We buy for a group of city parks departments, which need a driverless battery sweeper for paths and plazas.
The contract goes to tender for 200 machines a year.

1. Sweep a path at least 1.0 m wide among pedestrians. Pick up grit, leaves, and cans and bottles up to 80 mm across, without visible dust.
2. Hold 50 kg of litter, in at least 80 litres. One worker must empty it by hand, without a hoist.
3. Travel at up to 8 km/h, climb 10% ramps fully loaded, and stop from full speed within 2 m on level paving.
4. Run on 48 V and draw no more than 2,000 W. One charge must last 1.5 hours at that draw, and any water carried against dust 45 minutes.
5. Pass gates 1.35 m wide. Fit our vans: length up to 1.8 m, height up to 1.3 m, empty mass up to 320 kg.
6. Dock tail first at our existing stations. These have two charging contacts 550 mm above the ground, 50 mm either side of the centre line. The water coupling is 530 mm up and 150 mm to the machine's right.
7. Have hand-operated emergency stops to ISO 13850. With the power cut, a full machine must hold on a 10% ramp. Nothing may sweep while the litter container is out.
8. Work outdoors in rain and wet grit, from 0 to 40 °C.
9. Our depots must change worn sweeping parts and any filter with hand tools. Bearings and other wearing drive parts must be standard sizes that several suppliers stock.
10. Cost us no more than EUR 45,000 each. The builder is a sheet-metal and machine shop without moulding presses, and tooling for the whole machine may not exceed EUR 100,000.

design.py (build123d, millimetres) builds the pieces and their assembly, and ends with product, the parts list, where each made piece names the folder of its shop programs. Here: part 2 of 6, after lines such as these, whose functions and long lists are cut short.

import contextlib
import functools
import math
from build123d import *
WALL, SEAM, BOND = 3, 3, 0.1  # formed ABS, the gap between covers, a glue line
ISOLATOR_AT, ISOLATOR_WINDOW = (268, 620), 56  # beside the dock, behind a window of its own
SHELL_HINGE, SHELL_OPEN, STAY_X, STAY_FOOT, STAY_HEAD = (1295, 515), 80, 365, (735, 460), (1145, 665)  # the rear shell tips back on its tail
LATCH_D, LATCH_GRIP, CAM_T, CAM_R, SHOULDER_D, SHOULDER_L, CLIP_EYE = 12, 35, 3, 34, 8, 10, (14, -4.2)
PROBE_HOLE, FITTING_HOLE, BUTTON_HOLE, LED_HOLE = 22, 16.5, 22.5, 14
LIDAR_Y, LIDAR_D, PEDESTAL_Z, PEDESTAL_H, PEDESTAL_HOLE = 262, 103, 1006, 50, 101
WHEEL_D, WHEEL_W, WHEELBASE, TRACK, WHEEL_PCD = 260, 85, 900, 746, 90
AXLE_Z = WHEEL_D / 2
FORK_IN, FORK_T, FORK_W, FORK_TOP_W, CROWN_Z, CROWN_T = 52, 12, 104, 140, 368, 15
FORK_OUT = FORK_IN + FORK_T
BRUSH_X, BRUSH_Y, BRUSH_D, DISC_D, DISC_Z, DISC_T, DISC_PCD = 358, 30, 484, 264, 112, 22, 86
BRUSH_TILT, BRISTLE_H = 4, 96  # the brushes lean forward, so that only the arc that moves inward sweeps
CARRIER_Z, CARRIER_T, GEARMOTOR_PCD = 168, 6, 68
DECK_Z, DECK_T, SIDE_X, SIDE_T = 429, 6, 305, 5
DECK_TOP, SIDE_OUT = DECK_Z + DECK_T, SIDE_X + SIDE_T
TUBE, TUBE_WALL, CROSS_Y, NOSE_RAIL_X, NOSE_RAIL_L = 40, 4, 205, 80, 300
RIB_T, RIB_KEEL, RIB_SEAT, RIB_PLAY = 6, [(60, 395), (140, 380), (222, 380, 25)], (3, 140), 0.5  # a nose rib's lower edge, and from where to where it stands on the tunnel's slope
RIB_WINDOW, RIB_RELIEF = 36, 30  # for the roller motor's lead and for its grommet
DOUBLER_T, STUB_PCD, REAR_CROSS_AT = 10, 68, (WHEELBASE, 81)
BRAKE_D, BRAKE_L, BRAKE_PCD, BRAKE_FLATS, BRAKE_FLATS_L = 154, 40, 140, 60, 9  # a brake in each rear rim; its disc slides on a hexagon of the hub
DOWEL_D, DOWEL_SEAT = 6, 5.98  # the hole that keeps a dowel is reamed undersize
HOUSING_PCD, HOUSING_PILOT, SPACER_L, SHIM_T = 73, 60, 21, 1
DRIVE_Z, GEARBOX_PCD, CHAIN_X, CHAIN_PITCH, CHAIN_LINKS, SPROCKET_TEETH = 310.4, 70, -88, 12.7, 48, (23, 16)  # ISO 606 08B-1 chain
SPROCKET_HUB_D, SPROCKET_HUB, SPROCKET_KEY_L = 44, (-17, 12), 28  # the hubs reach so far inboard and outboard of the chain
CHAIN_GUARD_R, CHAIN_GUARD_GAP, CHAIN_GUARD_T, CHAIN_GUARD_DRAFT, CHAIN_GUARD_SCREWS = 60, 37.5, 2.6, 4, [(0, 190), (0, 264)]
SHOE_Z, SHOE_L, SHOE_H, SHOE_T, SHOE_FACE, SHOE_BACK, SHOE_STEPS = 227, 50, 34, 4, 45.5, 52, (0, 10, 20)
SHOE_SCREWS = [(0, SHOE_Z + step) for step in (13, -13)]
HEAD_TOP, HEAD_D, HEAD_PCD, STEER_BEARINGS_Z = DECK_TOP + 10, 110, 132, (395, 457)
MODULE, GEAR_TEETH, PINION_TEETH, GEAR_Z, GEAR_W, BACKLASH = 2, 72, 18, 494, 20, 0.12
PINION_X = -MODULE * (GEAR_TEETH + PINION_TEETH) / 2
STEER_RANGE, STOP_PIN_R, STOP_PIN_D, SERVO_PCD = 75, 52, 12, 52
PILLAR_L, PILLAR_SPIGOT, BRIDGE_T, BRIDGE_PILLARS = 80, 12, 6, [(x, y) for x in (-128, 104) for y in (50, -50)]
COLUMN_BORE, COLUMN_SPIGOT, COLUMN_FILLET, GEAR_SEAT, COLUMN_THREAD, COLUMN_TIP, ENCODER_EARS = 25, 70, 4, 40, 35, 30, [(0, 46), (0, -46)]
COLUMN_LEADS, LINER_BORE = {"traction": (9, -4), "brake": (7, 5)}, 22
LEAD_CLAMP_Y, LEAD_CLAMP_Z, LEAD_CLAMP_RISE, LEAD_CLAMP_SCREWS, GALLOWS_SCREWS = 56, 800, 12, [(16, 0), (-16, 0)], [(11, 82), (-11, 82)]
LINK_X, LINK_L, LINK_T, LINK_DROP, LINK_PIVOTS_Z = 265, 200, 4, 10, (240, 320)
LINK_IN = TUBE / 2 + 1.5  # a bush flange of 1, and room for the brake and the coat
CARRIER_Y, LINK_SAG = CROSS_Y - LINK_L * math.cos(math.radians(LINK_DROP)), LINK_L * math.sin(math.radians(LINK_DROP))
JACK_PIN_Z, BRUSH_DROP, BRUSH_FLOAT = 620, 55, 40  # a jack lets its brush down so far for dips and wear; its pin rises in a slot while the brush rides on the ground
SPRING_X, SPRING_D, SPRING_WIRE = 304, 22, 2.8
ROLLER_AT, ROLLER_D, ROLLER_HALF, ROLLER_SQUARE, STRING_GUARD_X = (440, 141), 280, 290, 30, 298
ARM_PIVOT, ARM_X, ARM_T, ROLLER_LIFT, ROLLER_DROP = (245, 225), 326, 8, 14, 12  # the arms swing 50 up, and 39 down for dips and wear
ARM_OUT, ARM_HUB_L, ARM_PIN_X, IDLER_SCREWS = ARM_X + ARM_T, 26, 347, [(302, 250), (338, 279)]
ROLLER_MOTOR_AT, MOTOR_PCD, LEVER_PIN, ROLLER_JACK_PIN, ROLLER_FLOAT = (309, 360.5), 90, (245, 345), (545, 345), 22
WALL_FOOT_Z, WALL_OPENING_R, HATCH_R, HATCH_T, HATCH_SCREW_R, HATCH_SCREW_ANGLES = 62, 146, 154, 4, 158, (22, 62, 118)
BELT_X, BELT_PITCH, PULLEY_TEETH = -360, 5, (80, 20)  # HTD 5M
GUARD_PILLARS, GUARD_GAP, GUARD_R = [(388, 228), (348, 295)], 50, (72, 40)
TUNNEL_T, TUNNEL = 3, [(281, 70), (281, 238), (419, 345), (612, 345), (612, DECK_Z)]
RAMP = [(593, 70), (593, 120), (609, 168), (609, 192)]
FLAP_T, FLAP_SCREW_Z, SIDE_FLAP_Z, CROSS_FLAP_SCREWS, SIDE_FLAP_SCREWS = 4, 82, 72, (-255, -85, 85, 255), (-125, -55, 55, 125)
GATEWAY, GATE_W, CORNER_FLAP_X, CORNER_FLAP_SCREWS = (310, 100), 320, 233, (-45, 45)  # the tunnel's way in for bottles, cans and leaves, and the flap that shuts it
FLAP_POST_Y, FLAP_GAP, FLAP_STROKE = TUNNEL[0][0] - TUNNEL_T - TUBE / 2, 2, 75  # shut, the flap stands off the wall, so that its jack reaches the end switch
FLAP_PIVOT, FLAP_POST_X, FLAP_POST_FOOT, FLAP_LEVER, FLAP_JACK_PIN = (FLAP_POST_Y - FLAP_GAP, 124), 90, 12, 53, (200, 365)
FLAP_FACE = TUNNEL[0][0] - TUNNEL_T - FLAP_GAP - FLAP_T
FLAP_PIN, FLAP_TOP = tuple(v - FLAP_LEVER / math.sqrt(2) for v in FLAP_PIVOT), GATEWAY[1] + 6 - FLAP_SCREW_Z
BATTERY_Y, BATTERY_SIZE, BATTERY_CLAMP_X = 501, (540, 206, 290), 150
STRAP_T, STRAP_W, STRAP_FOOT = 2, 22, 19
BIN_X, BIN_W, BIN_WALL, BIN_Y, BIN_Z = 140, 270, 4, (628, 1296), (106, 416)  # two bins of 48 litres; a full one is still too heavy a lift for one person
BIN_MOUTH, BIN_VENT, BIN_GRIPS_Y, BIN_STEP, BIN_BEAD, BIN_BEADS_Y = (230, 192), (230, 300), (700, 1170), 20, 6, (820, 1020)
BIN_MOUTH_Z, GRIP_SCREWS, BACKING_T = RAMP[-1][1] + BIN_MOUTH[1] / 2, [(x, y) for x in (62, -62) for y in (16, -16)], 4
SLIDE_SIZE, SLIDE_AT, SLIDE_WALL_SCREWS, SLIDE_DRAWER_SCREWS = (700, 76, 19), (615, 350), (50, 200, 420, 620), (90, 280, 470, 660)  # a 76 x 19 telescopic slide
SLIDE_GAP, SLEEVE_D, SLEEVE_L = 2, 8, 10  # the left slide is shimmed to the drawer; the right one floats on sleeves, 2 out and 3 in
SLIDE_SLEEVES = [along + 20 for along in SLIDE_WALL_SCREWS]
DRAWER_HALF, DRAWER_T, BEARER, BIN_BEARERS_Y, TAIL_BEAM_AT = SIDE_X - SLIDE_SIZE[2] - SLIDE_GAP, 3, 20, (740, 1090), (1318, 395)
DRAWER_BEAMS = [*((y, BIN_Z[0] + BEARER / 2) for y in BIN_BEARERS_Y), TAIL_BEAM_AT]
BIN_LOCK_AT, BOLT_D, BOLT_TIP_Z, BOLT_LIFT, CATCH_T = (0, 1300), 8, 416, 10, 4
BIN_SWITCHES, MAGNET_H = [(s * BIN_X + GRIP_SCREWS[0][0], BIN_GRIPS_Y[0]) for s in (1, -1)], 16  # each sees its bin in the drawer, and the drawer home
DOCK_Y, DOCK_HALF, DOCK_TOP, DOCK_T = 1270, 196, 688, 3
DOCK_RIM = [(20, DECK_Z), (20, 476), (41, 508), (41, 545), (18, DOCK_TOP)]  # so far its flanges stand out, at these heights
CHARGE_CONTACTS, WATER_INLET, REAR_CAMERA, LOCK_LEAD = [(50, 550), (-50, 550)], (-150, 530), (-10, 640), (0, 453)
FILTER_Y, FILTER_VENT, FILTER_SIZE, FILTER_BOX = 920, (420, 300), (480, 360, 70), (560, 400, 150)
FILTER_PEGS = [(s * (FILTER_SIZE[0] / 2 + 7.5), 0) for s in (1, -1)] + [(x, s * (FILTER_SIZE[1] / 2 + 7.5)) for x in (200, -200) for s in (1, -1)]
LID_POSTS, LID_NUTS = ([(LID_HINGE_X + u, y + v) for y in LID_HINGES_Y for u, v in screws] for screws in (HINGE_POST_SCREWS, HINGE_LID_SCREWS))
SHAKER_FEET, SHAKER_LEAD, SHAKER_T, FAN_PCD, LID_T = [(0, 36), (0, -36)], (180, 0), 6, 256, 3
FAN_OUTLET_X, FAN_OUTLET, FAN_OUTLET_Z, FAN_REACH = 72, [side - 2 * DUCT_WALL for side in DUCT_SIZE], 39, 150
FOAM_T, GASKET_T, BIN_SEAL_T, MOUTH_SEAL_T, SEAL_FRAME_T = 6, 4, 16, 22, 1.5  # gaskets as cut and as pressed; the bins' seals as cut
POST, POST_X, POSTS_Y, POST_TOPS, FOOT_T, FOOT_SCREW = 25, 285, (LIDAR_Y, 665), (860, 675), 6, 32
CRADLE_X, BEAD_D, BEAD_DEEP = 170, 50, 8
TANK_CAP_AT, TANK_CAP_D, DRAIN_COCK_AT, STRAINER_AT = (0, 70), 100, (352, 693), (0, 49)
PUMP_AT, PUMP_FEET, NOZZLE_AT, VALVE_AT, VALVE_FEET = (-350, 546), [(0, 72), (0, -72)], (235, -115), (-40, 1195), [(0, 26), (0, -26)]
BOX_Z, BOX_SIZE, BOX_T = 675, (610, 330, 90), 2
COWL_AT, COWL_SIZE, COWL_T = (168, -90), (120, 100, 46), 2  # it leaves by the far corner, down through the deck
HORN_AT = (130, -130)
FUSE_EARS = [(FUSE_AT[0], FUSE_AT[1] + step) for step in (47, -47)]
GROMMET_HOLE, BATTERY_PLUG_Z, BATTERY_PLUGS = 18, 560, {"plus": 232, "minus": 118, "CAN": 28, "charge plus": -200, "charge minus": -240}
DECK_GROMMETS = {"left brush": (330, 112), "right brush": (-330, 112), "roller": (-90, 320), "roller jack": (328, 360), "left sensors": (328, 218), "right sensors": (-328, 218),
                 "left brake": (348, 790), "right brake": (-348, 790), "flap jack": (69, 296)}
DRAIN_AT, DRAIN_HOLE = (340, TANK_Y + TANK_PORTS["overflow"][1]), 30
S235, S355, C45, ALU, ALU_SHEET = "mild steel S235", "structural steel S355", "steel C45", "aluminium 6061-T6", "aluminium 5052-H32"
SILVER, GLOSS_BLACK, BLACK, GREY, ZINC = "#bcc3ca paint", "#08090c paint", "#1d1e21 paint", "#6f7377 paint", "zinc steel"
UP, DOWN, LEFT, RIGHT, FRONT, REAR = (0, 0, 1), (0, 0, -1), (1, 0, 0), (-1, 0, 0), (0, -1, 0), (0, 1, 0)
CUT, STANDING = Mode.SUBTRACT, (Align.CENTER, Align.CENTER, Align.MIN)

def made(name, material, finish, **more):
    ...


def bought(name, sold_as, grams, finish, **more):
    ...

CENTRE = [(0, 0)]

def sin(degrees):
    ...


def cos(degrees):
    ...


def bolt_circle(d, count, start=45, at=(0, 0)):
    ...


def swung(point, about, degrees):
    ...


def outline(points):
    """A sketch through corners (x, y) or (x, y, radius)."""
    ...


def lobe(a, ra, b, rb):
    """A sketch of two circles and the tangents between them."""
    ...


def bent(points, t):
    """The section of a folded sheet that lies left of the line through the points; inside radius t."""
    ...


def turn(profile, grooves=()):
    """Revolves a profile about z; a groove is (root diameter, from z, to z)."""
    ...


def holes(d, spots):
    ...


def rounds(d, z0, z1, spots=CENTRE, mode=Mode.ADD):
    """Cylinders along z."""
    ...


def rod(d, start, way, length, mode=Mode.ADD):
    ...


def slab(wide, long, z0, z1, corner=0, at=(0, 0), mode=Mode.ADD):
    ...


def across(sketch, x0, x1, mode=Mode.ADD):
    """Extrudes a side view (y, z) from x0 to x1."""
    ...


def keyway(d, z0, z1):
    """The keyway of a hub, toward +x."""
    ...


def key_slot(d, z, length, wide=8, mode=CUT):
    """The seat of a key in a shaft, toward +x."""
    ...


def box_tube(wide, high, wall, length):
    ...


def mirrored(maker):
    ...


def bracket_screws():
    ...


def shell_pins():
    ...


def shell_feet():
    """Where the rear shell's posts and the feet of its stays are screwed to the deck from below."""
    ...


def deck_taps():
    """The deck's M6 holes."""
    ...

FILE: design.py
FOOT_SCREWS = [(x, y + step) for x in (POST_X, -POST_X) for y in POSTS_Y for step in (FOOT_SCREW, -FOOT_SCREW)]
CLAMP_SCREWS = [(x, BATTERY_Y + s * (BATTERY_SIZE[1] / 2 + STRAP_FOOT)) for x in (BATTERY_CLAMP_X, -BATTERY_CLAMP_X) for s in (1, -1)]
LOCK_FEET, HEAD_DOWELS = [(26, 0), (-26, 0)], bolt_circle(HEAD_PCD, 2, 0)
MOUTH_IN, MOUTH_OUT = BIN_X - BIN_MOUTH[0] / 2, BIN_X + BIN_MOUTH[0] / 2
LID_OUT = BOX_SIZE[2] + GASKET_T + BOX_T


@made("Deck", S235, BLACK)
def make_deck():
    half = [(150, -188, 60), (300, -125, 60), (370, -30, 60), (400, 90, 60), (400, 1200, 60), (330, 1290, 60), (54, 1290, 10), (42, 1318, 8)]
    with BuildPart() as part:
        with BuildSketch():
            add(outline(half + [(-x, y, r) for x, y, r in half[::-1]]))
            with Locations((0, BATTERY_Y)):
                RectangleRounded(BATTERY_SIZE[0] + 6, BATTERY_SIZE[1] + 4, 6, mode=CUT)
            with Locations((0, FILTER_Y)):
                with GridLocations(FILTER_VENT[0] / 2 + MOUTH_IN, 0, 2, 1):
                    RectangleRounded(FILTER_VENT[0] / 2 - MOUTH_IN, FILTER_VENT[1], 25, mode=CUT)
                holes(14.2, FILTER_PEGS + LID_POSTS)
            with Locations((LINK_X, 30), (-LINK_X, 30)):
                RectangleRounded(41, 90, 12, mode=CUT)
            with Locations((COWL_AT[0], LIDAR_Y - POST / 2 - LID_OUT - COWL_SIZE[2] / 2)):
                RectangleRounded(COWL_SIZE[0], COWL_SIZE[2], 6, mode=CUT)
            with Locations(PUMP_AT):
                holes(5, PUMP_FEET)
            with Locations(VALVE_AT):
                holes(5, VALVE_FEET)
            with Locations(BIN_LOCK_AT):
                holes(5, LOCK_FEET)
                holes(BOLT_D + 1, CENTRE)
            holes(HEAD_D + 4, CENTRE)
            holes(BUTTON_HOLE, [HORN_AT])
            holes(DRAIN_HOLE, [DRAIN_AT])
            holes(FITTING_HOLE, [*BIN_SWITCHES, DRAIN_COCK_AT])
            holes(4, FUSE_EARS)
            holes(6.6, bracket_screws() + shell_feet())
            holes(6, deck_taps())
            holes(DOWEL_SEAT, shell_pins())
            holes(10, [(s * NOZZLE_AT[0], NOZZLE_AT[1]) for s in (1, -1)])
            holes(GROMMET_HOLE, DECK_GROMMETS.values())
        extrude(amount=DECK_T)
    return part.part


HATCH_SCREWS = [swung((ROLLER_AT[0] + HATCH_SCREW_R, ROLLER_AT[1]), ROLLER_AT, angle) for angle in HATCH_SCREW_ANGLES]


def arch(r):
    """A sketch round the roller's end, down to the foot of the wall."""
    y, z = ROLLER_AT
    with BuildSketch(mode=Mode.PRIVATE) as sketch:
        with BuildLine():
            Polyline((y - r, z), (y - r, WALL_FOOT_Z), (y + r, WALL_FOOT_Z), (y + r, z))
            ThreePointArc((y + r, z), (y, z + r), (y - r, z))
        make_face()
    return sketch.sketch


def swing_slot(point, wide):
    """Room for something round on the roller's arms, over their whole swing."""
    SlotArc(Edge.make_three_point_arc(*(swung(point, ARM_PIVOT, angle) for angle in (-ROLLER_DROP, 0, ROLLER_LIFT))), wide, mode=CUT)


@made("Side wall", S235, BLACK)
def make_side_wall():
    nose = CROSS_Y - TUBE / 2 - 8
    with BuildPart() as part:
        with BuildSketch():
            add(outline([(nose, DECK_Z), (nose, 370, 10), (218, 335, 10), (218, 290, 20), (212, 250, 20), (212, 195, 20), (278, 135, 10), (278, WALL_FOOT_Z, 6),
                         (1150, WALL_FOOT_Z, 30), (1280, 300, 30), (1280, DECK_Z)]))
            add(arch(WALL_OPENING_R), mode=CUT)
            swing_slot(ROLLER_MOTOR_AT, 94)
            holes(8, [(CROSS_Y, DECK_Z - TUBE / 2), REAR_CROSS_AT])  # they vent the cross members
            holes(40.2, [ARM_PIVOT])
            holes(11, bolt_circle(STUB_PCD, 4, at=(WHEELBASE, AXLE_Z)) + bolt_circle(BRAKE_PCD, 3, 90, (WHEELBASE, AXLE_Z)))
            holes(5, HATCH_SCREWS)
            for d, row in ((5.5, SLIDE_WALL_SCREWS), (SLEEVE_D + 0.2, SLIDE_SLEEVES)):
                holes(d, [(SLIDE_AT[0] + along, SLIDE_AT[1]) for along in row])
        extrude(amount=SIDE_T)
    return part.part


@made("Roller hatch", S235, BLACK)
def make_roller_hatch():
    """It shuts the tunnel's end and carries the side flap. With the left one off, the brush slides out through the door."""
    with BuildPart() as part:
        with BuildSketch():
            add(arch(HATCH_R))
            for ear in HATCH_SCREWS:
                add(lobe(ROLLER_AT, 60, ear, 9))
            swing_slot(ROLLER_AT, 36)
            holes(5.5, HATCH_SCREWS)
            holes(5, [(ROLLER_AT[0] + step, SIDE_FLAP_Z) for step in SIDE_FLAP_SCREWS])
        extrude(amount=HATCH_T)
    return part.part


def tunnel_sheet(section, screws):
    across(bent(section, TUNNEL_T), -SIDE_X, SIDE_X)
    for x in screws:
        rod(5.5, (x, section[0][0], FLAP_SCREW_Z), FRONT, TUNNEL_T, CUT)


@made("Tunnel roof", S235, BLACK)
def make_tunnel_roof():
    """It leads the litter over the roller; its top is the battery's tray."""
    half, top = GATEWAY[0] / 2, GATEWAY[1]
    with BuildPart() as part:
        tunnel_sheet(TUNNEL, [s * CORNER_FLAP_X + x for s in (1, -1) for x in CORNER_FLAP_SCREWS])
        extrude(Plane.XZ.offset(-TUNNEL[0][0]) * outline([(-half, 0), (half, 0), (half, top, 6), (-half, top, 6)]), TUNNEL_T, dir=FRONT, mode=CUT)
    return part.part


@made("Tunnel sill", S235, BLACK)
def make_tunnel_sill():
    with BuildPart() as part:
        tunnel_sheet(RAMP, CROSS_FLAP_SCREWS)
    return part.part


@made("Mouth plate", S235, BLACK)
def make_mouth_plate():
    """With the back of the tunnel's roof it makes the face that the bins seal against."""
    low, top = RAMP[-1][1], TUNNEL[2][1]
    half = [(SIDE_X, low - 18), (SIDE_X, top), (MOUTH_OUT, top), (MOUTH_OUT, low, 20), (MOUTH_IN, low, 20), (MOUTH_IN, top)]
    with BuildPart() as part:
        extrude(outline(half + [(-x, *rest) for x, *rest in half[::-1]]), TUNNEL_T)
    return part.part


@made("Cross member", S235, BLACK)
def make_cross_member():
    with BuildPart() as part:
        box_tube(TUBE, TUBE, TUBE_WALL, 2 * SIDE_X)
    return part.part


@made("Nose rail", S235, BLACK)
def make_nose_rail():
    with BuildPart() as part:
        box_tube(TUBE, TUBE, TUBE_WALL, NOSE_RAIL_L)
    return part.part


@made("Nose rib", S355, BLACK)
def make_nose_rib():
    """It laps a nose rail, and carries a blow on the front wheel past the cross member into deck and tunnel."""
    knee, crest = Vector(TUNNEL[1]), Vector(TUNNEL[2])
    slope = (crest - knee).normalized()
    toe, heel = (knee + slope * along + Vector(-slope.Y, slope.X) * TUNNEL_T for along in RIB_SEAT)
    with BuildPart() as part:
        with BuildSketch():
            add(outline([(RIB_KEEL[0][0], DECK_Z), *RIB_KEEL, (toe.X, toe.Y), (heel.X, heel.Y), (heel.X, DECK_Z)]))
            with Locations((CROSS_Y, DECK_Z)):
                RectangleRounded(TUBE + RIB_PLAY, 2 * TUBE, TUBE_WALL, mode=CUT)
            swing_slot(ROLLER_MOTOR_AT, RIB_WINDOW)
            holes(RIB_RELIEF, [(DECK_GROMMETS["roller"][1], DECK_Z)])
        extrude(amount=RIB_T)
    return part.part


EXHAUST_AT = (FAN_OUTLET_X, DECK_TOP + FILTER_BOX[2] + GASKET_T + LID_T + FAN_OUTLET_Z)


@made("Dock plate", S235, BLACK)
def make_dock_plate():
    """A channel on the deck, in the tail's opening. It takes the dock's push; its flanges follow the rear shell and carry its hinges."""
    web, face = DOCK_HALF - DOCK_T, Plane.XZ.offset(-DOCK_Y)
    with BuildPart() as part:
        extrude(Plane.XY.offset(DECK_TOP) * bent([(web, DOCK_Y + 50), (web, DOCK_Y), (-web, DOCK_Y), (-web, DOCK_Y + 50)], DOCK_T), DOCK_TOP - DECK_TOP)
        across(outline([(DOCK_Y + y, z) for y, z in (*DOCK_RIM, (60, DOCK_TOP), (60, DECK_Z))]), -DOCK_HALF, DOCK_HALF, CUT)
        with BuildSketch(face):
            with Locations(*CHARGE_CONTACTS, WATER_INLET, REAR_CAMERA):
                Circle(FITTING_HOLE / 2)
            with Locations(LOCK_LEAD):
                Circle(GROMMET_HOLE / 2)
            with Locations(EXHAUST_AT), GridLocations(0, 12, 1, 5):
                SlotOverall(FAN_OUTLET[0] - 2, 8)
        extrude(amount=DOCK_T, mode=CUT)
        rod(SHOULDER_D + 0.2, (-DOCK_HALF, *SHELL_HINGE), LEFT, 2 * DOCK_HALF, CUT)
    return part.part


@made("Isolator post", S235, BLACK)
def make_isolator_post():
    """It is cranked, so that the rear shell's hem swings in under it."""
    (x, z), foot = ISOLATOR_AT, DOCK_Y - 46
    with BuildPart() as part:
        across(bent([(foot, DECK_TOP), (foot, z - 66), (DOCK_Y, z - 30), (DOCK_Y, z + 22)], LINK_T), x - 25, x + 25)
        rod(BUTTON_HOLE, (x, DOCK_Y, z), FRONT, LINK_T, CUT)
    return part.part


@made("Head plate", S235, BLACK)
def make_head_plate():
    """The holes for the head's dowels and the pillars' spigots are reamed in one jig: they fix the gears' centre distance."""
    with BuildPart() as part:
        with BuildSketch():
            add(outline([(122, 63, 8), (100, 63, 8), (92, 85, 8), (-150, 85, 12), (-150, -85, 12), (122, -85, 12)]))
            holes(HEAD_D + 0.3, CENTRE)
            holes(8, bolt_circle(HEAD_PCD, 6, 30))
            holes(DOWEL_SEAT, HEAD_DOWELS)
            holes(PILLAR_SPIGOT, BRIDGE_PILLARS)
        extrude(amount=HEAD_TOP - DECK_TOP)
    return part.part


@made("Axle doubler", S235, BLACK)
def make_axle_doubler():
    with BuildPart() as part:
        with BuildSketch():
            add(outline([(70, -58, 12), (70, 60, 12), (30, 280, 12), (-30, 280, 12), (-70, 60, 12), (-70, -58, 12)]))
            holes(30.2, CENTRE)
            holes(8, bolt_circle(STUB_PCD, 4))
            holes(6, bolt_circle(BRAKE_PCD, 3, 90))
        extrude(amount=DOUBLER_T)
    return part.part


PIVOT_BOSS = [(28, -8), (40, -8, 0.5), (40, 0), (48, 0), (48, 12, 0.5), (28, 12, 0.5)]
PIVOT_BUSH = [(25.08, -20, 0.3), (28.09, -20, 0.3), (28.09, 0), (35, 0), (35, 1.5), (25.08, 1.5, 0.3)]


@made("Pivot boss", S355, BLACK)
def make_pivot_boss():
    with BuildPart() as part:
        turn(PIVOT_BOSS)
    return part.part


@bought("Pivot bush", "flanged polymer plain bearing 25x28x21.5", 5, "black plastic", material="acetal (POM)")
def make_pivot_bush():
    with BuildPart() as part:
        turn(PIVOT_BUSH)
    return part.part


def flap(length, screws, drop, slits=(), top=10):
    with BuildPart() as part:
        with BuildSketch():
            add(outline([(-length / 2, top), (-length / 2, -drop, 4), (length / 2, -drop, 4), (length / 2, top)]))
            holes(5.5, [(x, 0) for x in screws])
            for x in slits:
                add(lobe((x, -22), 2, (x, -drop - 5), 2), mode=CUT)
        extrude(amount=FLAP_T)
    return part.part


@made("Front flap", "rubber NR", "black rubber")
def make_front_flap():
    """It is swung up for bottles, cans and leaves. Shut, it keeps the grit in; its slits let stones push through."""
    return flap(GATE_W, SIDE_FLAP_SCREWS, FLAP_SCREW_Z - 5, range(-120, 121, 48), FLAP_TOP)


@made("Corner flap", "rubber NR", "black rubber")
def make_corner_flap():
    return flap(2 * CORNER_FLAP_X - GATE_W - 4, CORNER_FLAP_SCREWS, FLAP_SCREW_Z - 5, (-24, 24))


@made("Flap carrier", S235, BLACK)
def make_flap_carrier():
    with BuildPart() as part:
        slab(GATE_W, 2 * FLAP_TOP, 0, TUNNEL_T, 4)
        rounds(5.5, 0, TUNNEL_T, [(x, 0) for x in SIDE_FLAP_SCREWS], CUT)
    return part.part


@made("Flap arm", S235, BLACK)
def make_flap_arm():
    """A pair straddles each post; the right pair takes the jack's pin."""
    face, low, high = FLAP_FACE - TUNNEL_T, FLAP_SCREW_Z - FLAP_TOP + 4, FLAP_SCREW_Z + FLAP_TOP
    with BuildPart() as part:
        with BuildSketch():
            add(lobe(FLAP_PIVOT, 14, FLAP_PIN, 13))
            add(outline([(face, low), (face, high), (FLAP_PIVOT[0] + 10, FLAP_PIVOT[1]), (FLAP_PIN[0], FLAP_PIN[1] - 10), (face - 8, low)]))
            holes(14, [FLAP_PIVOT, FLAP_PIN])
        extrude(amount=LINK_T)
    return part.part


@made("Flap post", S235, BLACK)
def make_flap_post():
    return pivot_tube(2 * FLAP_POST_FOOT + 4, [FLAP_POST_FOOT], -FLAP_GAP)


@made("Flap cheek", S235, BLACK)
def make_flap_cheek():
    y, z = FLAP_JACK_PIN
    with BuildPart() as part:
        with BuildSketch():
            add(outline([(y - 14, DECK_Z - TUBE), (y - 14, z - 14, 10), (y + 14, z - 14, 10), (y + 20, DECK_Z - TUBE)]))
            holes(2 * FLOAT_SLOT_R, [FLAP_JACK_PIN])
        extrude(amount=LINK_T)
    return part.part


@made("Rear flap", "rubber NR", "black rubber")
def make_rear_flap():
    return flap(590, CROSS_FLAP_SCREWS, FLAP_SCREW_Z - 4)


@made("Side flap", "rubber NR", "#7a5648 plastic")
def make_side_flap():
    return flap(300, SIDE_FLAP_SCREWS, SIDE_FLAP_Z - 4)


def clamp_strip(screws):
    with BuildPart() as part:
        slab(2 * screws[-1] + 40, 20, 0, STRAP_T, 3)
        rounds(5.5, 0, STRAP_T, [(x, 0) for x in screws], CUT)
    return part.part


@made("Long strip", S235, ZINC)
def make_long_strip():
    return clamp_strip(CROSS_FLAP_SCREWS)


@made("Corner strip", S235, ZINC)
def make_corner_strip():
    return clamp_strip(CORNER_FLAP_SCREWS)


@made("Short strip", S235, ZINC)
def make_short_strip():
    return clamp_strip(SIDE_FLAP_SCREWS)


# ---------------------------------------------------------------- Wheels, fork and steering
SEAT_6205, SEAT_32011, JOURNAL_32011 = 51.98, 89.98, 55.01  # bearing seats: N7 and k5
STUB_SEAT = TRACK / 2 - SIDE_OUT - DOUBLER_T - 23  # where the inner bearing begins; the tyre runs 10 clear of the doubler
STUB_AXLE = [(0, -8), (30, -8, 1), (30, 0), (90, 0, 0.5), (90, 10, 0.5), (32, 10), (32, STUB_SEAT), (25, STUB_SEAT), (25, STUB_SEAT + 50, 0.5), (20, STUB_SEAT + 50), (20, STUB_SEAT + 64, 1.2), (0, STUB_SEAT + 64)]
STUB_RELIEF = [(18.4, STUB_SEAT + 50, STUB_SEAT + 52.5)]
REAR_HUB = [(SEAT_6205, -23, 0.5), (66, -23, 1), (66, -10), (110, -10, 0.5), (110, 0, 0.5), (66, 0), (66, 28, 1), (SEAT_6205, 28, 0.5), (SEAT_6205, 13), (46, 13), (46, -8), (SEAT_6205, -8)]
HUB_HALF = FORK_OUT - 9 - SPACER_L
FRONT_HUB = [(25, -HUB_HALF, 0.5), (50, -HUB_HALF, 1), (50, -10), (110, -10, 0.5), (110, 0, 0.5), (66, 0), (66, 7, 1), (50, 7), (50, HUB_HALF, 1), (25, HUB_HALF, 0.5)]
AXLE_SPACER, IDLER_SPACER = ([(25.2, 0), (32, 0, 0.3), (32, long, 0.3), (25.2, long)] for long in (SPACER_L, SPACER_L + ARM_T))
SPROCKET_IN, SPROCKET_OUT = (CHAIN_X - reach for reach in SPROCKET_HUB)
FRONT_AXLE = [(0, SPROCKET_OUT + 0.5), (25, SPROCKET_OUT + 0.5, 1), (25, FORK_OUT + 6), (32, FORK_OUT + 6), (32, FORK_OUT + 11, 1), (0, FORK_OUT + 11)]
AXLE_KEYS = [(0, 50), (SPROCKET_IN - 15, 38)]  # middle and length; the sprocket's seat runs out, so that its key bears over its whole length
BEARING_HOUSING = [(SEAT_6205, -9, 0.5), (HOUSING_PILOT, -9, 0.5), (HOUSING_PILOT, 0), (88, 0, 0.5), (88, 9, 1), (46, 9), (46, 6), (SEAT_6205, 6)]
STEERING_HEAD = [(SEAT_32011, -50, 0.5), (HEAD_D, -50, 1), (HEAD_D, 0), (150, 0, 0.5), (150, 12, 1), (HEAD_D, 12), (HEAD_D, 35, 1), (SEAT_32011, 35, 0.5), (SEAT_32011, 12), (82, 12), (82, -27), (SEAT_32011, -27)]
COLUMN_SHOULDER = (JOURNAL_32011, 7)
COLUMN = [(COLUMN_BORE, 1 - CROWN_T, 6.5), (COLUMN_SPIGOT, 1 - CROWN_T, 1), (COLUMN_SPIGOT, 0), (78, 0), (78, COLUMN_SHOULDER[1]), COLUMN_SHOULDER, (JOURNAL_32011, 96, 1), (GEAR_SEAT - 0.04, 96), (GEAR_SEAT - 0.04, 130, 0.5),
          (COLUMN_THREAD, 130), (COLUMN_THREAD, 146, 1.2), (COLUMN_TIP, 146), (COLUMN_TIP, 179, 0.3), (COLUMN_BORE, 179)]
COLUMN_RELIEF, COLUMN_KEY = [(32.7, 130, 133)], (113, 28, 12)
ABUTMENT_RING = [(55.2, 0, COLUMN_FILLET), (74, 0, 0.3), (74, 5, 0.3), (55.2, 5)]
LONG_PILLAR = [(7, -5), (PILLAR_SPIGOT - 0.03, -5, 0.5), (PILLAR_SPIGOT - 0.03, 0), (20, 0, 0.5), (20, PILLAR_L, 0.5), (PILLAR_SPIGOT - 0.03, PILLAR_L), (PILLAR_SPIGOT - 0.03, PILLAR_L + 5, 0.5), (7, PILLAR_L + 5)]
GEAR_BLANK = [(GEAR_SEAT, -14, 0.5), (66, -14, 0.5), (66, 0), (MODULE * (GEAR_TEETH + 2), 0), (MODULE * (GEAR_TEETH + 2), GEAR_W), (GEAR_SEAT, GEAR_W, 0.5)]
PINION_BLANK = [(14, 0, 0.3), (MODULE * (PINION_TEETH + 2), 0), (MODULE * (PINION_TEETH + 2), GEAR_W + 2), (14, GEAR_W + 2, 0.3)]


@made("Stub axle", C45, ZINC)
def make_stub_axle():
    with BuildPart() as part:
        turn(STUB_AXLE, STUB_RELIEF)
        rounds(9, 0, 10, bolt_circle(STUB_PCD, 4), CUT)
    return part.part


@made("Rear hub", S355, BLACK)
def make_rear_hub():
    with BuildPart() as part:
        turn(REAR_HUB)
        with BuildSketch(Plane.XY.offset(REAR_HUB[0][1])):
            Circle(BRAKE_FLATS)
            RegularPolygon(BRAKE_FLATS / 2, 6, major_radius=False, mode=CUT)
        extrude(amount=BRAKE_FLATS_L, mode=CUT)
        rounds(8, -10, 0, bolt_circle(WHEEL_PCD, 5), CUT)
    return part.part


@made("Front hub", S355, BLACK)
def make_front_hub():
    with BuildPart() as part:
        turn(FRONT_HUB)
        rounds(8, -10, 0, bolt_circle(WHEEL_PCD, 5), CUT)
        keyway(25, -HUB_HALF, HUB_HALF)
    return part.part


@made("Axle spacer", S355, ZINC)
def make_axle_spacer():
    with BuildPart() as part:
        turn(AXLE_SPACER)
    return part.part


def tapped_end(z, way, d=8, deep=18):
    """A blind tapped hole in a shaft's end, with the tap drill's run-out."""
    rod(d, (0, 0, z), way, deep, CUT)
    rod(6.8, (0, 0, z), way, deep + 4, CUT)

@made("Front axle", C45, ZINC)
def make_front_axle():
    with BuildPart() as part:
        turn(FRONT_AXLE)
        for z, length in AXLE_KEYS:
            key_slot(25, z, length)
        tapped_end(FRONT_AXLE[0][1], UP)
    return part.part


@made("Bearing housing", S355, ZINC)
def make_bearing_housing():
    with BuildPart() as part:
        turn(BEARING_HOUSING)
        rounds(6.6, 0, 9, bolt_circle(HOUSING_PCD, 4), CUT)
    return part.part


def housing_seat(at):
    holes(HOUSING_PILOT + 0.2, [at])
    holes(6, bolt_circle(HOUSING_PCD, 4, at=at))


def fork_leg(opening, screws):
    """It widens round the gearbox, where a side load bends it most. The leg with the gearbox's screws is the back of the chain's case."""
    wide, drop, corner = (CHAIN_GUARD_R + 3, CHAIN_GUARD_R + 3, CHAIN_GUARD_R) if screws else (FORK_W / 2, 46, 36)
    half = [(wide, AXLE_Z - drop, corner), (wide, DRIVE_Z - 80, 40), (FORK_TOP_W / 2, DRIVE_Z - 40, 40), (FORK_TOP_W / 2, CROWN_Z)]
    with BuildPart() as part:
        with BuildSketch():
            add(outline(half + [(-y, *rest) for y, *rest in half[::-1]]))
            housing_seat((0, AXLE_Z))
            holes(opening, [(0, DRIVE_Z)])
            if screws:
                holes(6.6, screws)
                holes(6, CHAIN_GUARD_SCREWS + SHOE_SCREWS)
        extrude(amount=FORK_T)
    return part.part


@made("Left fork leg", S235, GREY)
def make_left_fork_leg():
    return fork_leg(80.6, [])


@made("Right fork leg", S235, GREY)
def make_right_fork_leg():
    return fork_leg(50.2, bolt_circle(GEARBOX_PCD, 4, at=(0, DRIVE_Z)))


@made("Fork crown", S355, GREY)
def make_fork_crown():
    with BuildPart() as part:
        slab(2 * (FORK_OUT + 10), FORK_TOP_W + 6, 0, CROWN_T, 8)
        rounds(COLUMN_SPIGOT + 0.3, 0, CROWN_T, mode=CUT)
        rounds(5, 0, CROWN_T, [(x, LEAD_CLAMP_Y) for x, _ in LEAD_CLAMP_SCREWS], CUT)
    return part.part


@made("Steering column", S355, GREY)
def make_steering_column():
    """A blow of 13 kN at the axle, as from a kerb, bends it to 220 MPa at the radius under the lower bearing."""
    d, z = COLUMN_SHOULDER
    with BuildPart() as part:
        turn(COLUMN, COLUMN_RELIEF)
        fillet([edge for edge in part.edges().filter_by(GeomType.CIRCLE) if abs(2 * edge.radius - d) + abs(edge.arc_center.Z - z) < 0.01], COLUMN_FILLET)
        key_slot(GEAR_SEAT, *COLUMN_KEY)
    return part.part


@made("Abutment ring", C45, "steel")
def make_abutment_ring():
    """It bridges the column's radius, and gives the lower bearing a square shoulder."""
    with BuildPart() as part:
        turn(ABUTMENT_RING)
    return part.part


@made("Column liner", "PA12", "black plastic")
def make_column_liner():
    """Bonded in, it keeps the leads off the steel: a trumpet below, a rounded lip above."""
    r, out, (_, foot, flare), top = LINER_BORE / 2, COLUMN_BORE / 2 - BOND, COLUMN[0], COLUMN[-1][1] + 6
    with BuildPart() as part:
        revolve(Plane.XZ * outline([(r, foot - 2, 10), (25, foot - 2, 1), (25, foot), (out + flare, foot), (out, foot + flare), (out, top), (r, top, 1.2)]), Axis.Z)
    return part.part


@made("Lead gallows", S235, ZINC)
def make_lead_gallows():
    """It stands on the bridge, and holds the upper clamp of the traction leads on the steering axis."""
    high, y = LEAD_CLAMP_Z - HEAD_TOP - PILLAR_L - BRIDGE_T, GALLOWS_SCREWS[0][1]
    with BuildPart() as part:
        across(bent([(LEAD_CLAMP_RISE, high + 12), (LEAD_CLAMP_RISE, high - 30), (y - 22, high - 160), (y - 22, 0), (y + 11, 0)], LINK_T), -23, 23)
        rounds(5.5, 0, LINK_T, GALLOWS_SCREWS, CUT)
        for x, _ in LEAD_CLAMP_SCREWS:
            rod(5, (x, LEAD_CLAMP_RISE, high), REAR, LINK_T, CUT)
    return part.part


@made("Steering head", S355, BLACK)
def make_steering_head():
    with BuildPart() as part:
        turn(STEERING_HEAD)
        rounds(9, 0, 12, bolt_circle(HEAD_PCD, 6, 30), CUT)
        rounds(DOWEL_D, 0, 12, HEAD_DOWELS, CUT)
    return part.part


def teeth(count):
    """The outline of an involute spur gear of 20 degrees, with a tooth on +x."""
    pitch = MODULE * count / 2
    base, root, tip = pitch * cos(20), pitch - 1.25 * MODULE, pitch + MODULE + 0.1

    def involute(r):
        return math.degrees(math.sqrt(r * r - base * base) / base - math.acos(base / r))

    foot = max(base, root)
    radii = [foot + (tip - foot) * (k / 4) ** 1.5 for k in range(5)]
    flank = [(r, 90 / count - math.degrees(BACKLASH / 2 / pitch) + involute(pitch) - involute(r)) for r in radii]
    with BuildSketch(mode=Mode.PRIVATE) as sketch:
        edges = []
        for middle in (360 * k / count for k in range(count)):
            rise, fall = ([Vector(swung((r, 0), (0, 0), middle + s * a)) for r, a in flank] for s in (-1, 1))
            roots = [Vector(swung((root, 0), (0, 0), middle + a)) for a in (-flank[0][1], flank[0][1], 360 / count - flank[0][1])]
            edges += [Edge.make_spline(rise), Edge.make_line(rise[-1], fall[-1]), Edge.make_spline(fall), Edge.make_line(*roots[1:])]
            if root < base:
                edges += [Edge.make_line(roots[0], rise[0]), Edge.make_line(fall[0], roots[1])]
        add(Face(Wire.combine(edges)[0]))
    return sketch.sketch


@made("Steering gear", C45, "blackened steel")
def make_steering_gear():
    with BuildPart() as part:
        turn(GEAR_BLANK)
        extrude(teeth(GEAR_TEETH), 2 * GEAR_W, both=True, mode=Mode.INTERSECT)
        keyway(GEAR_SEAT, -14, GEAR_W)
        rounds(STOP_PIN_D, 0, GEAR_W, [(STOP_PIN_R, 0)], CUT)
    return part.part


@made("Steering pinion", C45, "blackened steel")
def make_steering_pinion():
    with BuildPart() as part:
        turn(PINION_BLANK)
        extrude(teeth(PINION_TEETH), 2 * GEAR_W, both=True, mode=Mode.INTERSECT)
        keyway(14, 0, GEAR_W + 2)
    return part.part


@made("Steering bridge", S235, ZINC)
def make_steering_bridge():
    """It carries servo and encoder; the ends of its curved slot are the hard stops."""
    with BuildPart() as part:
        with BuildSketch():
            add(outline([(120, 70, 14), (34, 70, 6), (24, 94, 6), (-24, 94, 6), (-34, 70, 6), (-144, 70, 14), (-144, -70, 14), (120, -70, 14)]))
            SlotArc(Edge.make_three_point_arc(*(swung((STOP_PIN_R, 0), (0, 0), a) for a in (-STEER_RANGE - 1, 0, STEER_RANGE + 1))), STOP_PIN_D + 2, mode=CUT)
            holes(54, CENTRE)
            holes(5, GALLOWS_SCREWS)
            holes(40.2, [(PINION_X, 0)])
            holes(5.5, bolt_circle(SERVO_PCD, 4, at=(PINION_X, 0)))
            holes(PILLAR_SPIGOT, BRIDGE_PILLARS)
            holes(4, ENCODER_EARS)
        extrude(amount=BRIDGE_T)
    return part.part


def pillar(length, bore=7):
    with BuildPart() as part:
        rounds(14, 0, length)
        rounds(bore, 0, length, mode=CUT)
    return part.part


@made("Long pillar", S355, ZINC)
def make_long_pillar():
    """Its spigots locate the bridge on the head plate."""
    with BuildPart() as part:
        turn(LONG_PILLAR)
    return part.part


@made("Short pillar", ALU, "aluminium")
def make_short_pillar():
    return pillar(GUARD_GAP)


@made("Guard pillar", ALU, "aluminium")
def make_guard_pillar():
    return pillar(CHAIN_GUARD_GAP)


@made("Shoe bracket", S355, ZINC)
def make_shoe_bracket():
    """It lies on the fork leg, its y to the front. It is moved in hole by hole to take up wear, so that its screws bear the chain's thrust in shear."""
    with BuildPart() as part:
        across(bent([(-11, 0), (SHOE_BACK + SHOE_T, 0), (SHOE_BACK + SHOE_T, SHOE_H)], SHOE_T), -SHOE_L / 2, SHOE_L / 2)
        rounds(6.2, 0, SHOE_T, [(z - SHOE_Z, step) for _, z in SHOE_SCREWS for step in SHOE_STEPS], CUT)
    return part.part


@made("Chain shoe", "PA12", "black plastic")
def make_chain_shoe():
    """The wear pad on the chain's front run. It is bonded to its bracket, and hooks round both ends of it."""
    end, seat, back = SHOE_L / 2 + 2 * BOND, SHOE_BACK - BOND, SHOE_BACK + SHOE_T
    half = [(end + 4, seat - 3, 2), (end + 4, back), (end, back), (end, seat)]
    with BuildPart() as part:
        extrude(Plane.XY.offset(10) * outline([(0, SHOE_FACE, 60), *half, *((-x, *rest) for x, *rest in half[::-1])]), SHOE_H - 10)
    return part.part


def chain_case(grow=0, below=0):
    """The room round the chain, with a dome over each shaft's end screw. Its x is the height."""
    flare = grow + below * sin(CHAIN_GUARD_DRAFT) / cos(CHAIN_GUARD_DRAFT)
    r, top, corner, high = CHAIN_GUARD_R + flare, CROWN_Z - 10 + flare, 30 + flare, CHAIN_GUARD_GAP + grow
    with BuildPart() as part:
        with BuildSketch(Plane.XY.offset(-below)):
            add(outline([(AXLE_Z - r, -r, r - 4), (top, -r, corner), (top, r, corner), (AXLE_Z - r, r, r - 4)]))
        extrude(amount=below + high, taper=CHAIN_GUARD_DRAFT)
        fillet(part.edges().group_by(Axis.Z)[-1], 4 + grow)
        for x in (AXLE_Z, DRIVE_Z):
            revolve(Plane.XZ * outline([(x, high), (x + 30 + grow / 4, high), (x + 17 + grow / 4, high + 7, 6 + grow), (x, high + 7)]), Axis((x, 0, 0), UP))
    return part.part


@made("Chain guard", "ABS", "black plastic")
def make_chain_guard():
    """With the fork leg it shuts the chain in all round, against wet grit and against being thrown."""
    with BuildPart() as part:
        add(chain_case(CHAIN_GUARD_T, below=-0.3))  # it seats on its pillars, not on its rim
        add(chain_case(), mode=CUT)
        rounds(6.6, CHAIN_GUARD_GAP, CHAIN_GUARD_GAP + CHAIN_GUARD_T, [(z, y) for y, z in CHAIN_GUARD_SCREWS], CUT)
    return part.part


# ---------------------------------------------------------------- Side brush units
PIN_D, PIN_GRIP = 11.95, 2 * (LINK_IN + LINK_T) + 0.6


def clip_groove(z):
    """For a DIN 6799 clip of 9."""
    return [(9, z + 0.2, z + 1.5)]


LINK_PIN = [(0, -3), (18, -3, 0.5), (18, 0), (PIN_D, 0), (PIN_D, PIN_GRIP + 5, 1), (0, PIN_GRIP + 5)]
SPRING_NECK = SPRING_X - LINK_X - PIN_GRIP / 2 - SPRING_WIRE / 2 - 0.2  # a long head sets the spring's eye clear of the links
SPRING_PIN = [(0, -SPRING_NECK - 8), (PIN_D, -SPRING_NECK - 8, 1), (PIN_D, -SPRING_NECK), (22, -SPRING_NECK, 0.5), (22, 0, 0.5), *LINK_PIN[3:]]
SPRING_PIN_GROOVES = clip_groove(PIN_GRIP) + clip_groove(-SPRING_NECK - SPRING_WIRE - 1.9)
BRUSH_LEAN = Pos(0, BRUSH_Y, DISC_Z) * Rot(BRUSH_TILT, 0, 0) * Pos(0, 0, -DISC_Z)
BRUSH_HUB = [(28, -6), (50, -6, 1), (50, 0), (108, 0, 0.5), (108, 12, 0.5), (34, 12), (34, 28, 1), (15, 28, 0.5), (15, 1), (28, 1)]
BRUSH_GUARD = [(146, -30), (156, -30, 1), (156, 0, 2), (42, 0), (42, -4), (146, -4)]
POST_FOOT_Z = LINK_PIVOTS_Z[0] - 25
CARRIER_POST_Z = DISC_Z + (CARRIER_Z + CARRIER_T - DISC_Z + (CARRIER_Y - BRUSH_Y) * sin(BRUSH_TILT)) / cos(BRUSH_TILT)
BRUSH_POST_L, CARRIER_POST_L = DECK_Z - TUBE - POST_FOOT_Z, 131


def pivot_tube(length, pins, y=0):
    with BuildPart() as part:
        box_tube(TUBE, TUBE, 3, length)
        for z in pins:
            rod(12.1, (-TUBE, y, z), LEFT, 2 * TUBE, CUT)
    return part.part


@made("Brush post", S235, BLACK)
def make_brush_post():
    return pivot_tube(BRUSH_POST_L, [z - POST_FOOT_Z for z in LINK_PIVOTS_Z])


@made("Carrier post", S235, GREY)
def make_carrier_post():
    """Its foot is mitred to the brush's lean."""
    with BuildPart() as part:
        with Locations((0, 0, -TUBE)):
            add(pivot_tube(TUBE + CARRIER_POST_L, [TUBE + z - LINK_SAG - CARRIER_POST_Z for z in LINK_PIVOTS_Z]))
        split(bisect_by=Plane.XY.rotated((BRUSH_TILT, 0, 0)), keep=Keep.TOP)
    return part.part


@made("Left carrier", S235, GREY)
def make_left_carrier():
    """The gearmotor's plate, with a fender folded up in front. Its origin is on the brush's axis."""
    inner = LINK_X - BRUSH_X - 28
    with BuildPart() as part:
        across(bent([(-59, 54), (-59, 0), (0, 0)], CARRIER_T), -46, 28)
        with BuildSketch(Plane.XZ):
            add(outline([(-10, -1), (-10, 14), (-46, 44), (-50, 44), (-50, -1)]))
        extrude(amount=70, mode=CUT)
        extrude(outline([(40, -43, 8), (inner, -43, 4), (inner, 12, 10), (-40, 44, 10), (40, 44, 10)]), CARRIER_T)
        rounds(40.2, 0, CARRIER_T, mode=CUT)
        rounds(6.6, 0, CARRIER_T, bolt_circle(GEARMOTOR_PCD, 4), CUT)
    return part.part


@made("Right carrier", S235, GREY)
def make_right_carrier():
    return mirrored(make_left_carrier)


@made("Brush link", S235, GREY)
def make_brush_link():
    """A channel whose cheeks straddle both posts. It runs along x from its pivot."""
    out, web, eye = LINK_IN + LINK_T, 22, 15
    with BuildPart() as part:
        across(bent([(-LINK_IN, -eye - 1), (-LINK_IN, web), (LINK_IN, web), (LINK_IN, -eye - 1)], LINK_T), -eye - 1, LINK_L + eye + 1)
        with BuildSketch(Plane.XZ):
            add(lobe((0, 0), eye, (LINK_L, 0), eye))
            with Locations((LINK_L / 2, web)):
                Rectangle(LINK_L - 80, 2 * web)
            holes(14, [(0, 0), (LINK_L, 0)])
        extrude(amount=out + 1, both=True, mode=Mode.INTERSECT)
    return part.part


@made("Link pin", C45, ZINC)
def make_link_pin():
    with BuildPart() as part:
        turn(LINK_PIN, clip_groove(PIN_GRIP))
    return part.part


@made("Spring pin", C45, ZINC)
def make_spring_pin():
    with BuildPart() as part:
        turn(SPRING_PIN, SPRING_PIN_GROOVES)
    return part.part


FLOAT_SLOT_R = 6.15


@made("Jack cheek", S235, BLACK)
def make_jack_cheek():
    """The jack hangs in the foot of its slot, and can only pull."""
    top = JACK_PIN_Z + BRUSH_FLOAT + 20
    with BuildPart() as part:
        with BuildSketch():
            add(outline([(-40, DECK_TOP), (85, DECK_TOP), (CARRIER_Y + 18, top, 14), (CARRIER_Y - 20, top, 14)]))
            add(lobe((CARRIER_Y, JACK_PIN_Z), FLOAT_SLOT_R, (CARRIER_Y, JACK_PIN_Z + BRUSH_FLOAT), FLOAT_SLOT_R), mode=CUT)
        extrude(amount=LINK_T)
    return part.part


@made("Brush hub", ALU, "aluminium")
def make_brush_hub():
    with BuildPart() as part:
        turn(BRUSH_HUB)
        keyway(15, 1, 28)
        rounds(8, 0, 12, bolt_circle(DISC_PCD, 3), CUT)
    return part.part


@made("Brush guard", ALU, "#2b2c2f paint")
def make_brush_guard():
    """It stands still over the hub, so that string can't wind round the shaft."""
    with BuildPart() as part:
        turn(BRUSH_GUARD)
        rounds(6.6, -4, 0, bolt_circle(GEARMOTOR_PCD, 4), CUT)
    return part.part


# ---------------------------------------------------------------- Main roller
def roller_stub(end):
    """Nothing on it is wider than the tube, so that the brush slides over it."""
    collar = STRING_GUARD_X - ROLLER_HALF
    return [(0, -25), (23.8, -25, 1), (23.8, 0), (ROLLER_SQUARE, 0), (ROLLER_SQUARE, collar), (25, collar), (25, end - ROLLER_HALF, 1), (0, end - ROLLER_HALF)]


IDLE_STUB, DRIVE_STUB, DRIVE_STUB_KEY = roller_stub(ARM_OUT + ARM_T + 5.5), roller_stub(12.5 - BELT_X), (-BELT_X - 3 - ROLLER_HALF, 25)
ROLLER_JACK_X, JACK_EYE, ROD_EYE = 362, 40, 32
ARM_COLLAR = ROLLER_JACK_X - ROD_EYE / 2 - ARM_OUT - 0.2
ARM_STUD = [(0, 1 - ARM_T), (16, 1 - ARM_T, 0.5), (16, 0), (22, 0), (22, ARM_COLLAR), (PIN_D, ARM_COLLAR), (PIN_D, ARM_COLLAR + ROD_EYE + 5, 1), (0, ARM_COLLAR + ROD_EYE + 5)]
ARM_STUD_GROOVE = clip_groove(ARM_COLLAR + ROD_EYE + 0.2)
ARM_HUB = [(25, -ARM_T, 0.5), (40, -ARM_T, 0.5), (40, 0), (45, 0), (45, ARM_HUB_L, 1), (25, ARM_HUB_L, 0.5)]
CROSS_PIN_D = 8


@made("Roller tube", S235, BLACK)
def make_roller_tube():
    """It is welded to the stubs while their journals lie clamped in one pair of V-blocks."""
    with BuildPart() as part:
        box_tube(ROLLER_SQUARE, ROLLER_SQUARE, 3, 2 * ROLLER_HALF)
    return part.part


@made("Idle stub", S355, BLACK)
def make_idle_stub():
    with BuildPart() as part:
        turn(IDLE_STUB)
        tapped_end(IDLE_STUB[-1][1], DOWN)
    return part.part


@made("Drive stub", S355, BLACK)
def make_drive_stub():
    with BuildPart() as part:
        turn(DRIVE_STUB)
        key_slot(25, *DRIVE_STUB_KEY)
        tapped_end(DRIVE_STUB[-1][1], DOWN)
    return part.part


@made("String guard", S235, ZINC)
def make_string_guard():
    """Clamped against the stub's collar, it keeps the brush on the tube and string out of the bearing."""
    with BuildPart() as part:
        rounds(130, 0, TUNNEL_T)
        rounds(25.2, 0, TUNNEL_T, mode=CUT)
    return part.part


@made("Idler spacer", S355, ZINC)
def make_idler_spacer():
    with BuildPart() as part:
        turn(IDLER_SPACER)
    return part.part


@made("Cross shaft", C45, ZINC)
def make_cross_shaft():
    with BuildPart() as part:
        rounds(25, -ARM_OUT - ARM_HUB_L, ARM_OUT + ARM_HUB_L)
        for s in (1, -1):
            rod(CROSS_PIN_D, (-25, 0, s * ARM_PIN_X), LEFT, 50, CUT)
    return part.part


@made("Arm hub", S355, BLACK)
def make_arm_hub():
    """Welded into an arm and then reamed, it sits square on the cross shaft; a cross pin takes the torque."""
    with BuildPart() as part:
        turn(ARM_HUB)
        rod(CROSS_PIN_D, (-25, 0, ARM_PIN_X - ARM_OUT), LEFT, 50, CUT)
    return part.part


@made("Roller cheek", S235, BLACK)
def make_roller_cheek():
    """The jack leans on the rear end of its slot, and can only lift."""
    y, z = ROLLER_JACK_PIN
    with BuildPart() as part:
        with BuildSketch():
            add(outline([(y - ROLLER_FLOAT - 30, DECK_Z), (y + 30, DECK_Z), (y + 20, z - 20, 12), (y - ROLLER_FLOAT - 20, z - 20, 12)]))
            add(lobe((y, z), FLOAT_SLOT_R, (y - ROLLER_FLOAT, z), FLOAT_SLOT_R), mode=CUT)
        extrude(amount=LINK_T)
    return part.part


@made("Arm stud", S355, BLACK)
def make_arm_stud():
    with BuildPart() as part:
        turn(ARM_STUD, ARM_STUD_GROOVE)
    return part.part


@made("Lift arm", S235, BLACK)
def make_lift_arm():
    """The jack's lever, with an ear for the idler arm that stays clear of the brush's way out."""
    with BuildPart() as part:
        with BuildSketch():
            add(lobe(ARM_PIVOT, 32, IDLER_SCREWS[1], 14))
            add(lobe(ARM_PIVOT, 30, LEVER_PIN, 20))
            holes(40.2, [ARM_PIVOT])
            holes(16.2, [LEVER_PIN])
            holes(8, IDLER_SCREWS)
        extrude(amount=ARM_T)
    return part.part


@made("Idler arm", S235, BLACK)
def make_idler_arm():
    """It comes off with its bearing, by two screws behind the left door; the play of their holes levels the brush."""
    with BuildPart() as part:
        with BuildSketch():
            for ear, r in zip(IDLER_SCREWS, (46, 44)):
                add(lobe(ROLLER_AT, r, ear, 14))
            add(lobe(IDLER_SCREWS[0], 13, IDLER_SCREWS[1], 13))
            add(outline([ROLLER_AT, *IDLER_SCREWS]))
            housing_seat(ROLLER_AT)
            holes(8.5, IDLER_SCREWS)
        extrude(amount=ARM_T)
    return part.part


@made("Motor arm", S235, BLACK)
def make_motor_arm():
    """The motor slides in its slots to tension the belt."""
    heading = math.degrees(math.atan2(ROLLER_MOTOR_AT[1] - ROLLER_AT[1], ROLLER_MOTOR_AT[0] - ROLLER_AT[0]))
    with BuildPart() as part:
        with BuildSketch():
            add(lobe(ROLLER_AT, GUARD_R[0], ROLLER_MOTOR_AT, 55))
            add(lobe(ARM_PIVOT, 32, ROLLER_AT, 42))
            add(lobe(ARM_PIVOT, 30, ROLLER_MOTOR_AT, 48))
            add(outline([ARM_PIVOT, ROLLER_AT, ROLLER_MOTOR_AT]))
            holes(40.2, [ARM_PIVOT])
            housing_seat(ROLLER_AT)
            with Locations(ROLLER_MOTOR_AT):
                SlotOverall(73.2, 70.2, rotation=heading, mode=CUT)
            with Locations(*bolt_circle(MOTOR_PCD, 4, 75, ROLLER_MOTOR_AT)):
                SlotOverall(9.6, 6.6, rotation=heading, mode=CUT)
            holes(6, GUARD_PILLARS)
        extrude(amount=ARM_T)
    return part.part


@made("Belt guard", "PA12", "black plastic")
def make_belt_guard():
    """With the motor arm it shuts the belt in, against fingers and grit."""
    big, small = GUARD_R
    with BuildPart() as part:
        extrude(lobe(ROLLER_AT, big, ROLLER_MOTOR_AT, small), STRAP_T + GUARD_GAP - 0.5)
        fillet(part.edges().group_by(Axis.Z)[0], STRAP_T)
        extrude(Plane.XY.offset(STRAP_T) * lobe(ROLLER_AT, big - STRAP_T, ROLLER_MOTOR_AT, small - STRAP_T), GUARD_GAP, mode=CUT)
        rounds(20, GUARD_GAP - 8, GUARD_GAP + STRAP_T, bolt_circle(MOTOR_PCD, 4, 75, ROLLER_MOTOR_AT), CUT)
        rounds(6.6, 0, STRAP_T, GUARD_PILLARS, CUT)
    return part.part


# ---------------------------------------------------------------- Bin, dust filter and tank
def bin_body(depth=0):
    """Two grooves in its floor sit on the drawer's bearers: the front one locates it, the wide one leaves it free to grow. Its grips lie in two more."""
    (front, rear), (low, top) = BIN_Y, BIN_Z

    def groove(y, half, z, deep):
        flare = math.copysign(6, half)
        return [(y - half - flare, z, 10), (y - half, z + deep, 3), (y + half, z + deep, 3), (y + half + flare, z, 10)]

    floor = groove(BIN_BEARERS_Y[0], BEARER / 2 + 0.5, low, BIN_STEP) + groove(BIN_BEARERS_Y[1], BEARER, low, BIN_STEP)
    roof = [corner for y in BIN_GRIPS_Y[::-1] for corner in groove(y, -36, top, -BIN_STEP)]
    with BuildPart() as part:
        with BuildSketch(Plane.YZ):
            add(outline([(front, low, 10), *floor, (1180, low, 30), (rear, 250, 30), (rear, top, 10), *roof, (front, top, 10)]))
            if depth:
                offset(amount=-depth)
        extrude(amount=BIN_W / 2 - depth, both=True)
        fillet([edge for edge in part.edges() if edge.bounding_box().size.X < 1], 8 - depth)
        rounds(BEAD_D + 2 * depth, low, top, [(s * ((BIN_W + BEAD_D) / 2 - BIN_BEAD), y) for s in (1, -1) for y in BIN_BEADS_Y], CUT)  # beads stiffen the flanks
    return part.part


@made("Bin", "HDPE", "#3a3d40 plastic")
def make_bin():
    front, top = BIN_Y[0], BIN_Z[1]
    with BuildPart() as part:
        add(bin_body())
        add(bin_body(BIN_WALL), mode=CUT)
        with BuildSketch(Plane.XZ.offset(-front)), Locations((0, BIN_MOUTH_Z)):
            RectangleRounded(*BIN_MOUTH, 20)
        extrude(amount=-BIN_WALL, mode=CUT)
        slab(*BIN_VENT, top - BIN_WALL, top, 25, (0, FILTER_Y), CUT)
        rounds(5.5, top - BIN_STEP - BIN_WALL, top - BIN_STEP, [(u, y + v) for y in BIN_GRIPS_Y for u, v in GRIP_SCREWS], CUT)
    return part.part


@made("Backing plate", S235, ZINC)
def make_backing_plate():
    """Inside a bin, it takes a grip's screws and spreads their pull."""
    with BuildPart() as part:
        slab(150, 52, 0, BACKING_T, 8)
        rounds(5, 0, BACKING_T, GRIP_SCREWS, CUT)
    return part.part


@made("Drawer side", S235, BLACK)
def make_drawer_side():
    """A strip along the slide, with a leg down to each bearer."""
    (front, z), (rear, beam) = SLIDE_AT, TAIL_BEAM_AT
    low, top = z - SLIDE_SIZE[1] / 2, beam + BEARER / 2 + 2
    legs = [corner for y in BIN_BEARERS_Y for corner in ((y - 50, low, 20), (y - 16, BIN_Z[0] - 1, 4), (y + 16, BIN_Z[0] - 1, 4), (y + 50, low, 20))]
    with BuildPart() as part:
        with BuildSketch():
            add(outline([(front + 30, top, 8), (front + 30, low, 8), *legs, (rear + BEARER / 2, low, 8), (rear + BEARER / 2, top, 3)]))
            holes(5.5, [(front + along, z) for along in SLIDE_DRAWER_SCREWS])
            holes(8, DRAWER_BEAMS)  # they vent the bearers
        extrude(amount=DRAWER_T)
    return part.part


@made("Drawer bearer", S235, BLACK)
def make_drawer_bearer():
    with BuildPart() as part:
        box_tube(BEARER, BEARER, 2, 2 * (DRAWER_HALF - DRAWER_T))
    return part.part


@made("Drawer catch", S235, BLACK)
def make_drawer_catch():
    """It stands between the bins. Its ramp lifts the bolt as the drawer is pushed home, and the bolt drops behind it."""
    (y, z), half, face, top = TAIL_BEAM_AT, BEARER / 2, BIN_LOCK_AT[1] - BOLT_D / 2 - 0.3, BOLT_TIP_Z + BOLT_LIFT - 2
    with BuildPart() as part:
        extrude(outline([(face - 50, z, 4), (face - 50, BOLT_TIP_Z - 6, 4), (face - 12, top, 8), (face, top), (face, BOLT_TIP_Z - 3), (y + half, BOLT_TIP_Z - 3, 2),
                         (y + half, z + half), (y - half, z + half), (y - half, z - half), (face - 10, z - half, 8)]), CATCH_T)
    return part.part


def foam_frame(inside, rim, t):
    with BuildPart() as part:
        slab(inside[0] + 2 * rim, inside[1] + 2 * rim, 0, t, rim)
        slab(*inside[:2], 0, t, 2, mode=CUT)
    return part.part


@bought("Bin seal", "soft foam strip 16x16, 3 kPa at 30 %, adhesive on both faces, 1.2 m", 10, "black rubber", material="foam")
def make_bin_seal():
    """Stuck between deck and seal frame, it is only pressed, by 4.5, and never rubbed."""
    return foam_frame(BIN_VENT, 16, BIN_SEAL_T)


@made("Seal frame", "stainless steel 304", "stainless steel")
def make_seal_frame():
    """It rides on a bin's top, and bridges the vent as that passes. Ramps at both ends lift it; two tongues in the deck's opening take the drag."""
    (half, end), t, lip = (side / 2 + 18 for side in BIN_VENT), SEAL_FRAME_T, 9
    opening, edge, tongue = BIN_VENT[0] - 8, FILTER_VENT[1] / 2 - 2, DECK_TOP + 2 - BIN_Z[1]
    with BuildPart() as part:
        across(bent([(-end - 20, 8), (-end, 0), (end, 0), (end + 20, 8)], t), -half, half)
        slab(opening, 2 * edge + 4 * t + 2, 0, t, mode=CUT)
        for s in (1, -1):
            across(bent([(s * edge, lip), (s * edge, 0), (s * (edge + 8), 0)][::s], t), 2 - opening / 2, opening / 2 - 2)
            slab(80, t, lip, tongue, at=(0, s * (edge + t / 2)))
    return part.part


@bought("Mouth seal", "self-adhesive soft foam strip 12x22, 3 kPa at 30 %, 1 m", 10, "black rubber", material="foam")
def make_mouth_seal():
    """Pressed by 6; both together ask 64 N of the hand."""
    return foam_frame(BIN_MOUTH, 12, MOUTH_SEAL_T)


@made("Lid gasket", "foam", "black rubber")
def make_lid_gasket():
    return foam_frame((FILTER_BOX[0] - 12, FILTER_BOX[1] - 12), 14, FOAM_T)


@made("Filter wall", S235, BLACK)
def make_filter_wall():
    """Two of these angles make the filter box."""
    x, y = FILTER_BOX[0] / 2, FILTER_BOX[1] / 2
    with BuildPart() as part:
        extrude(bent([(-x, y), (x, y), (x, -y - STRAP_T)], STRAP_T), FILTER_BOX[2])
    return part.part
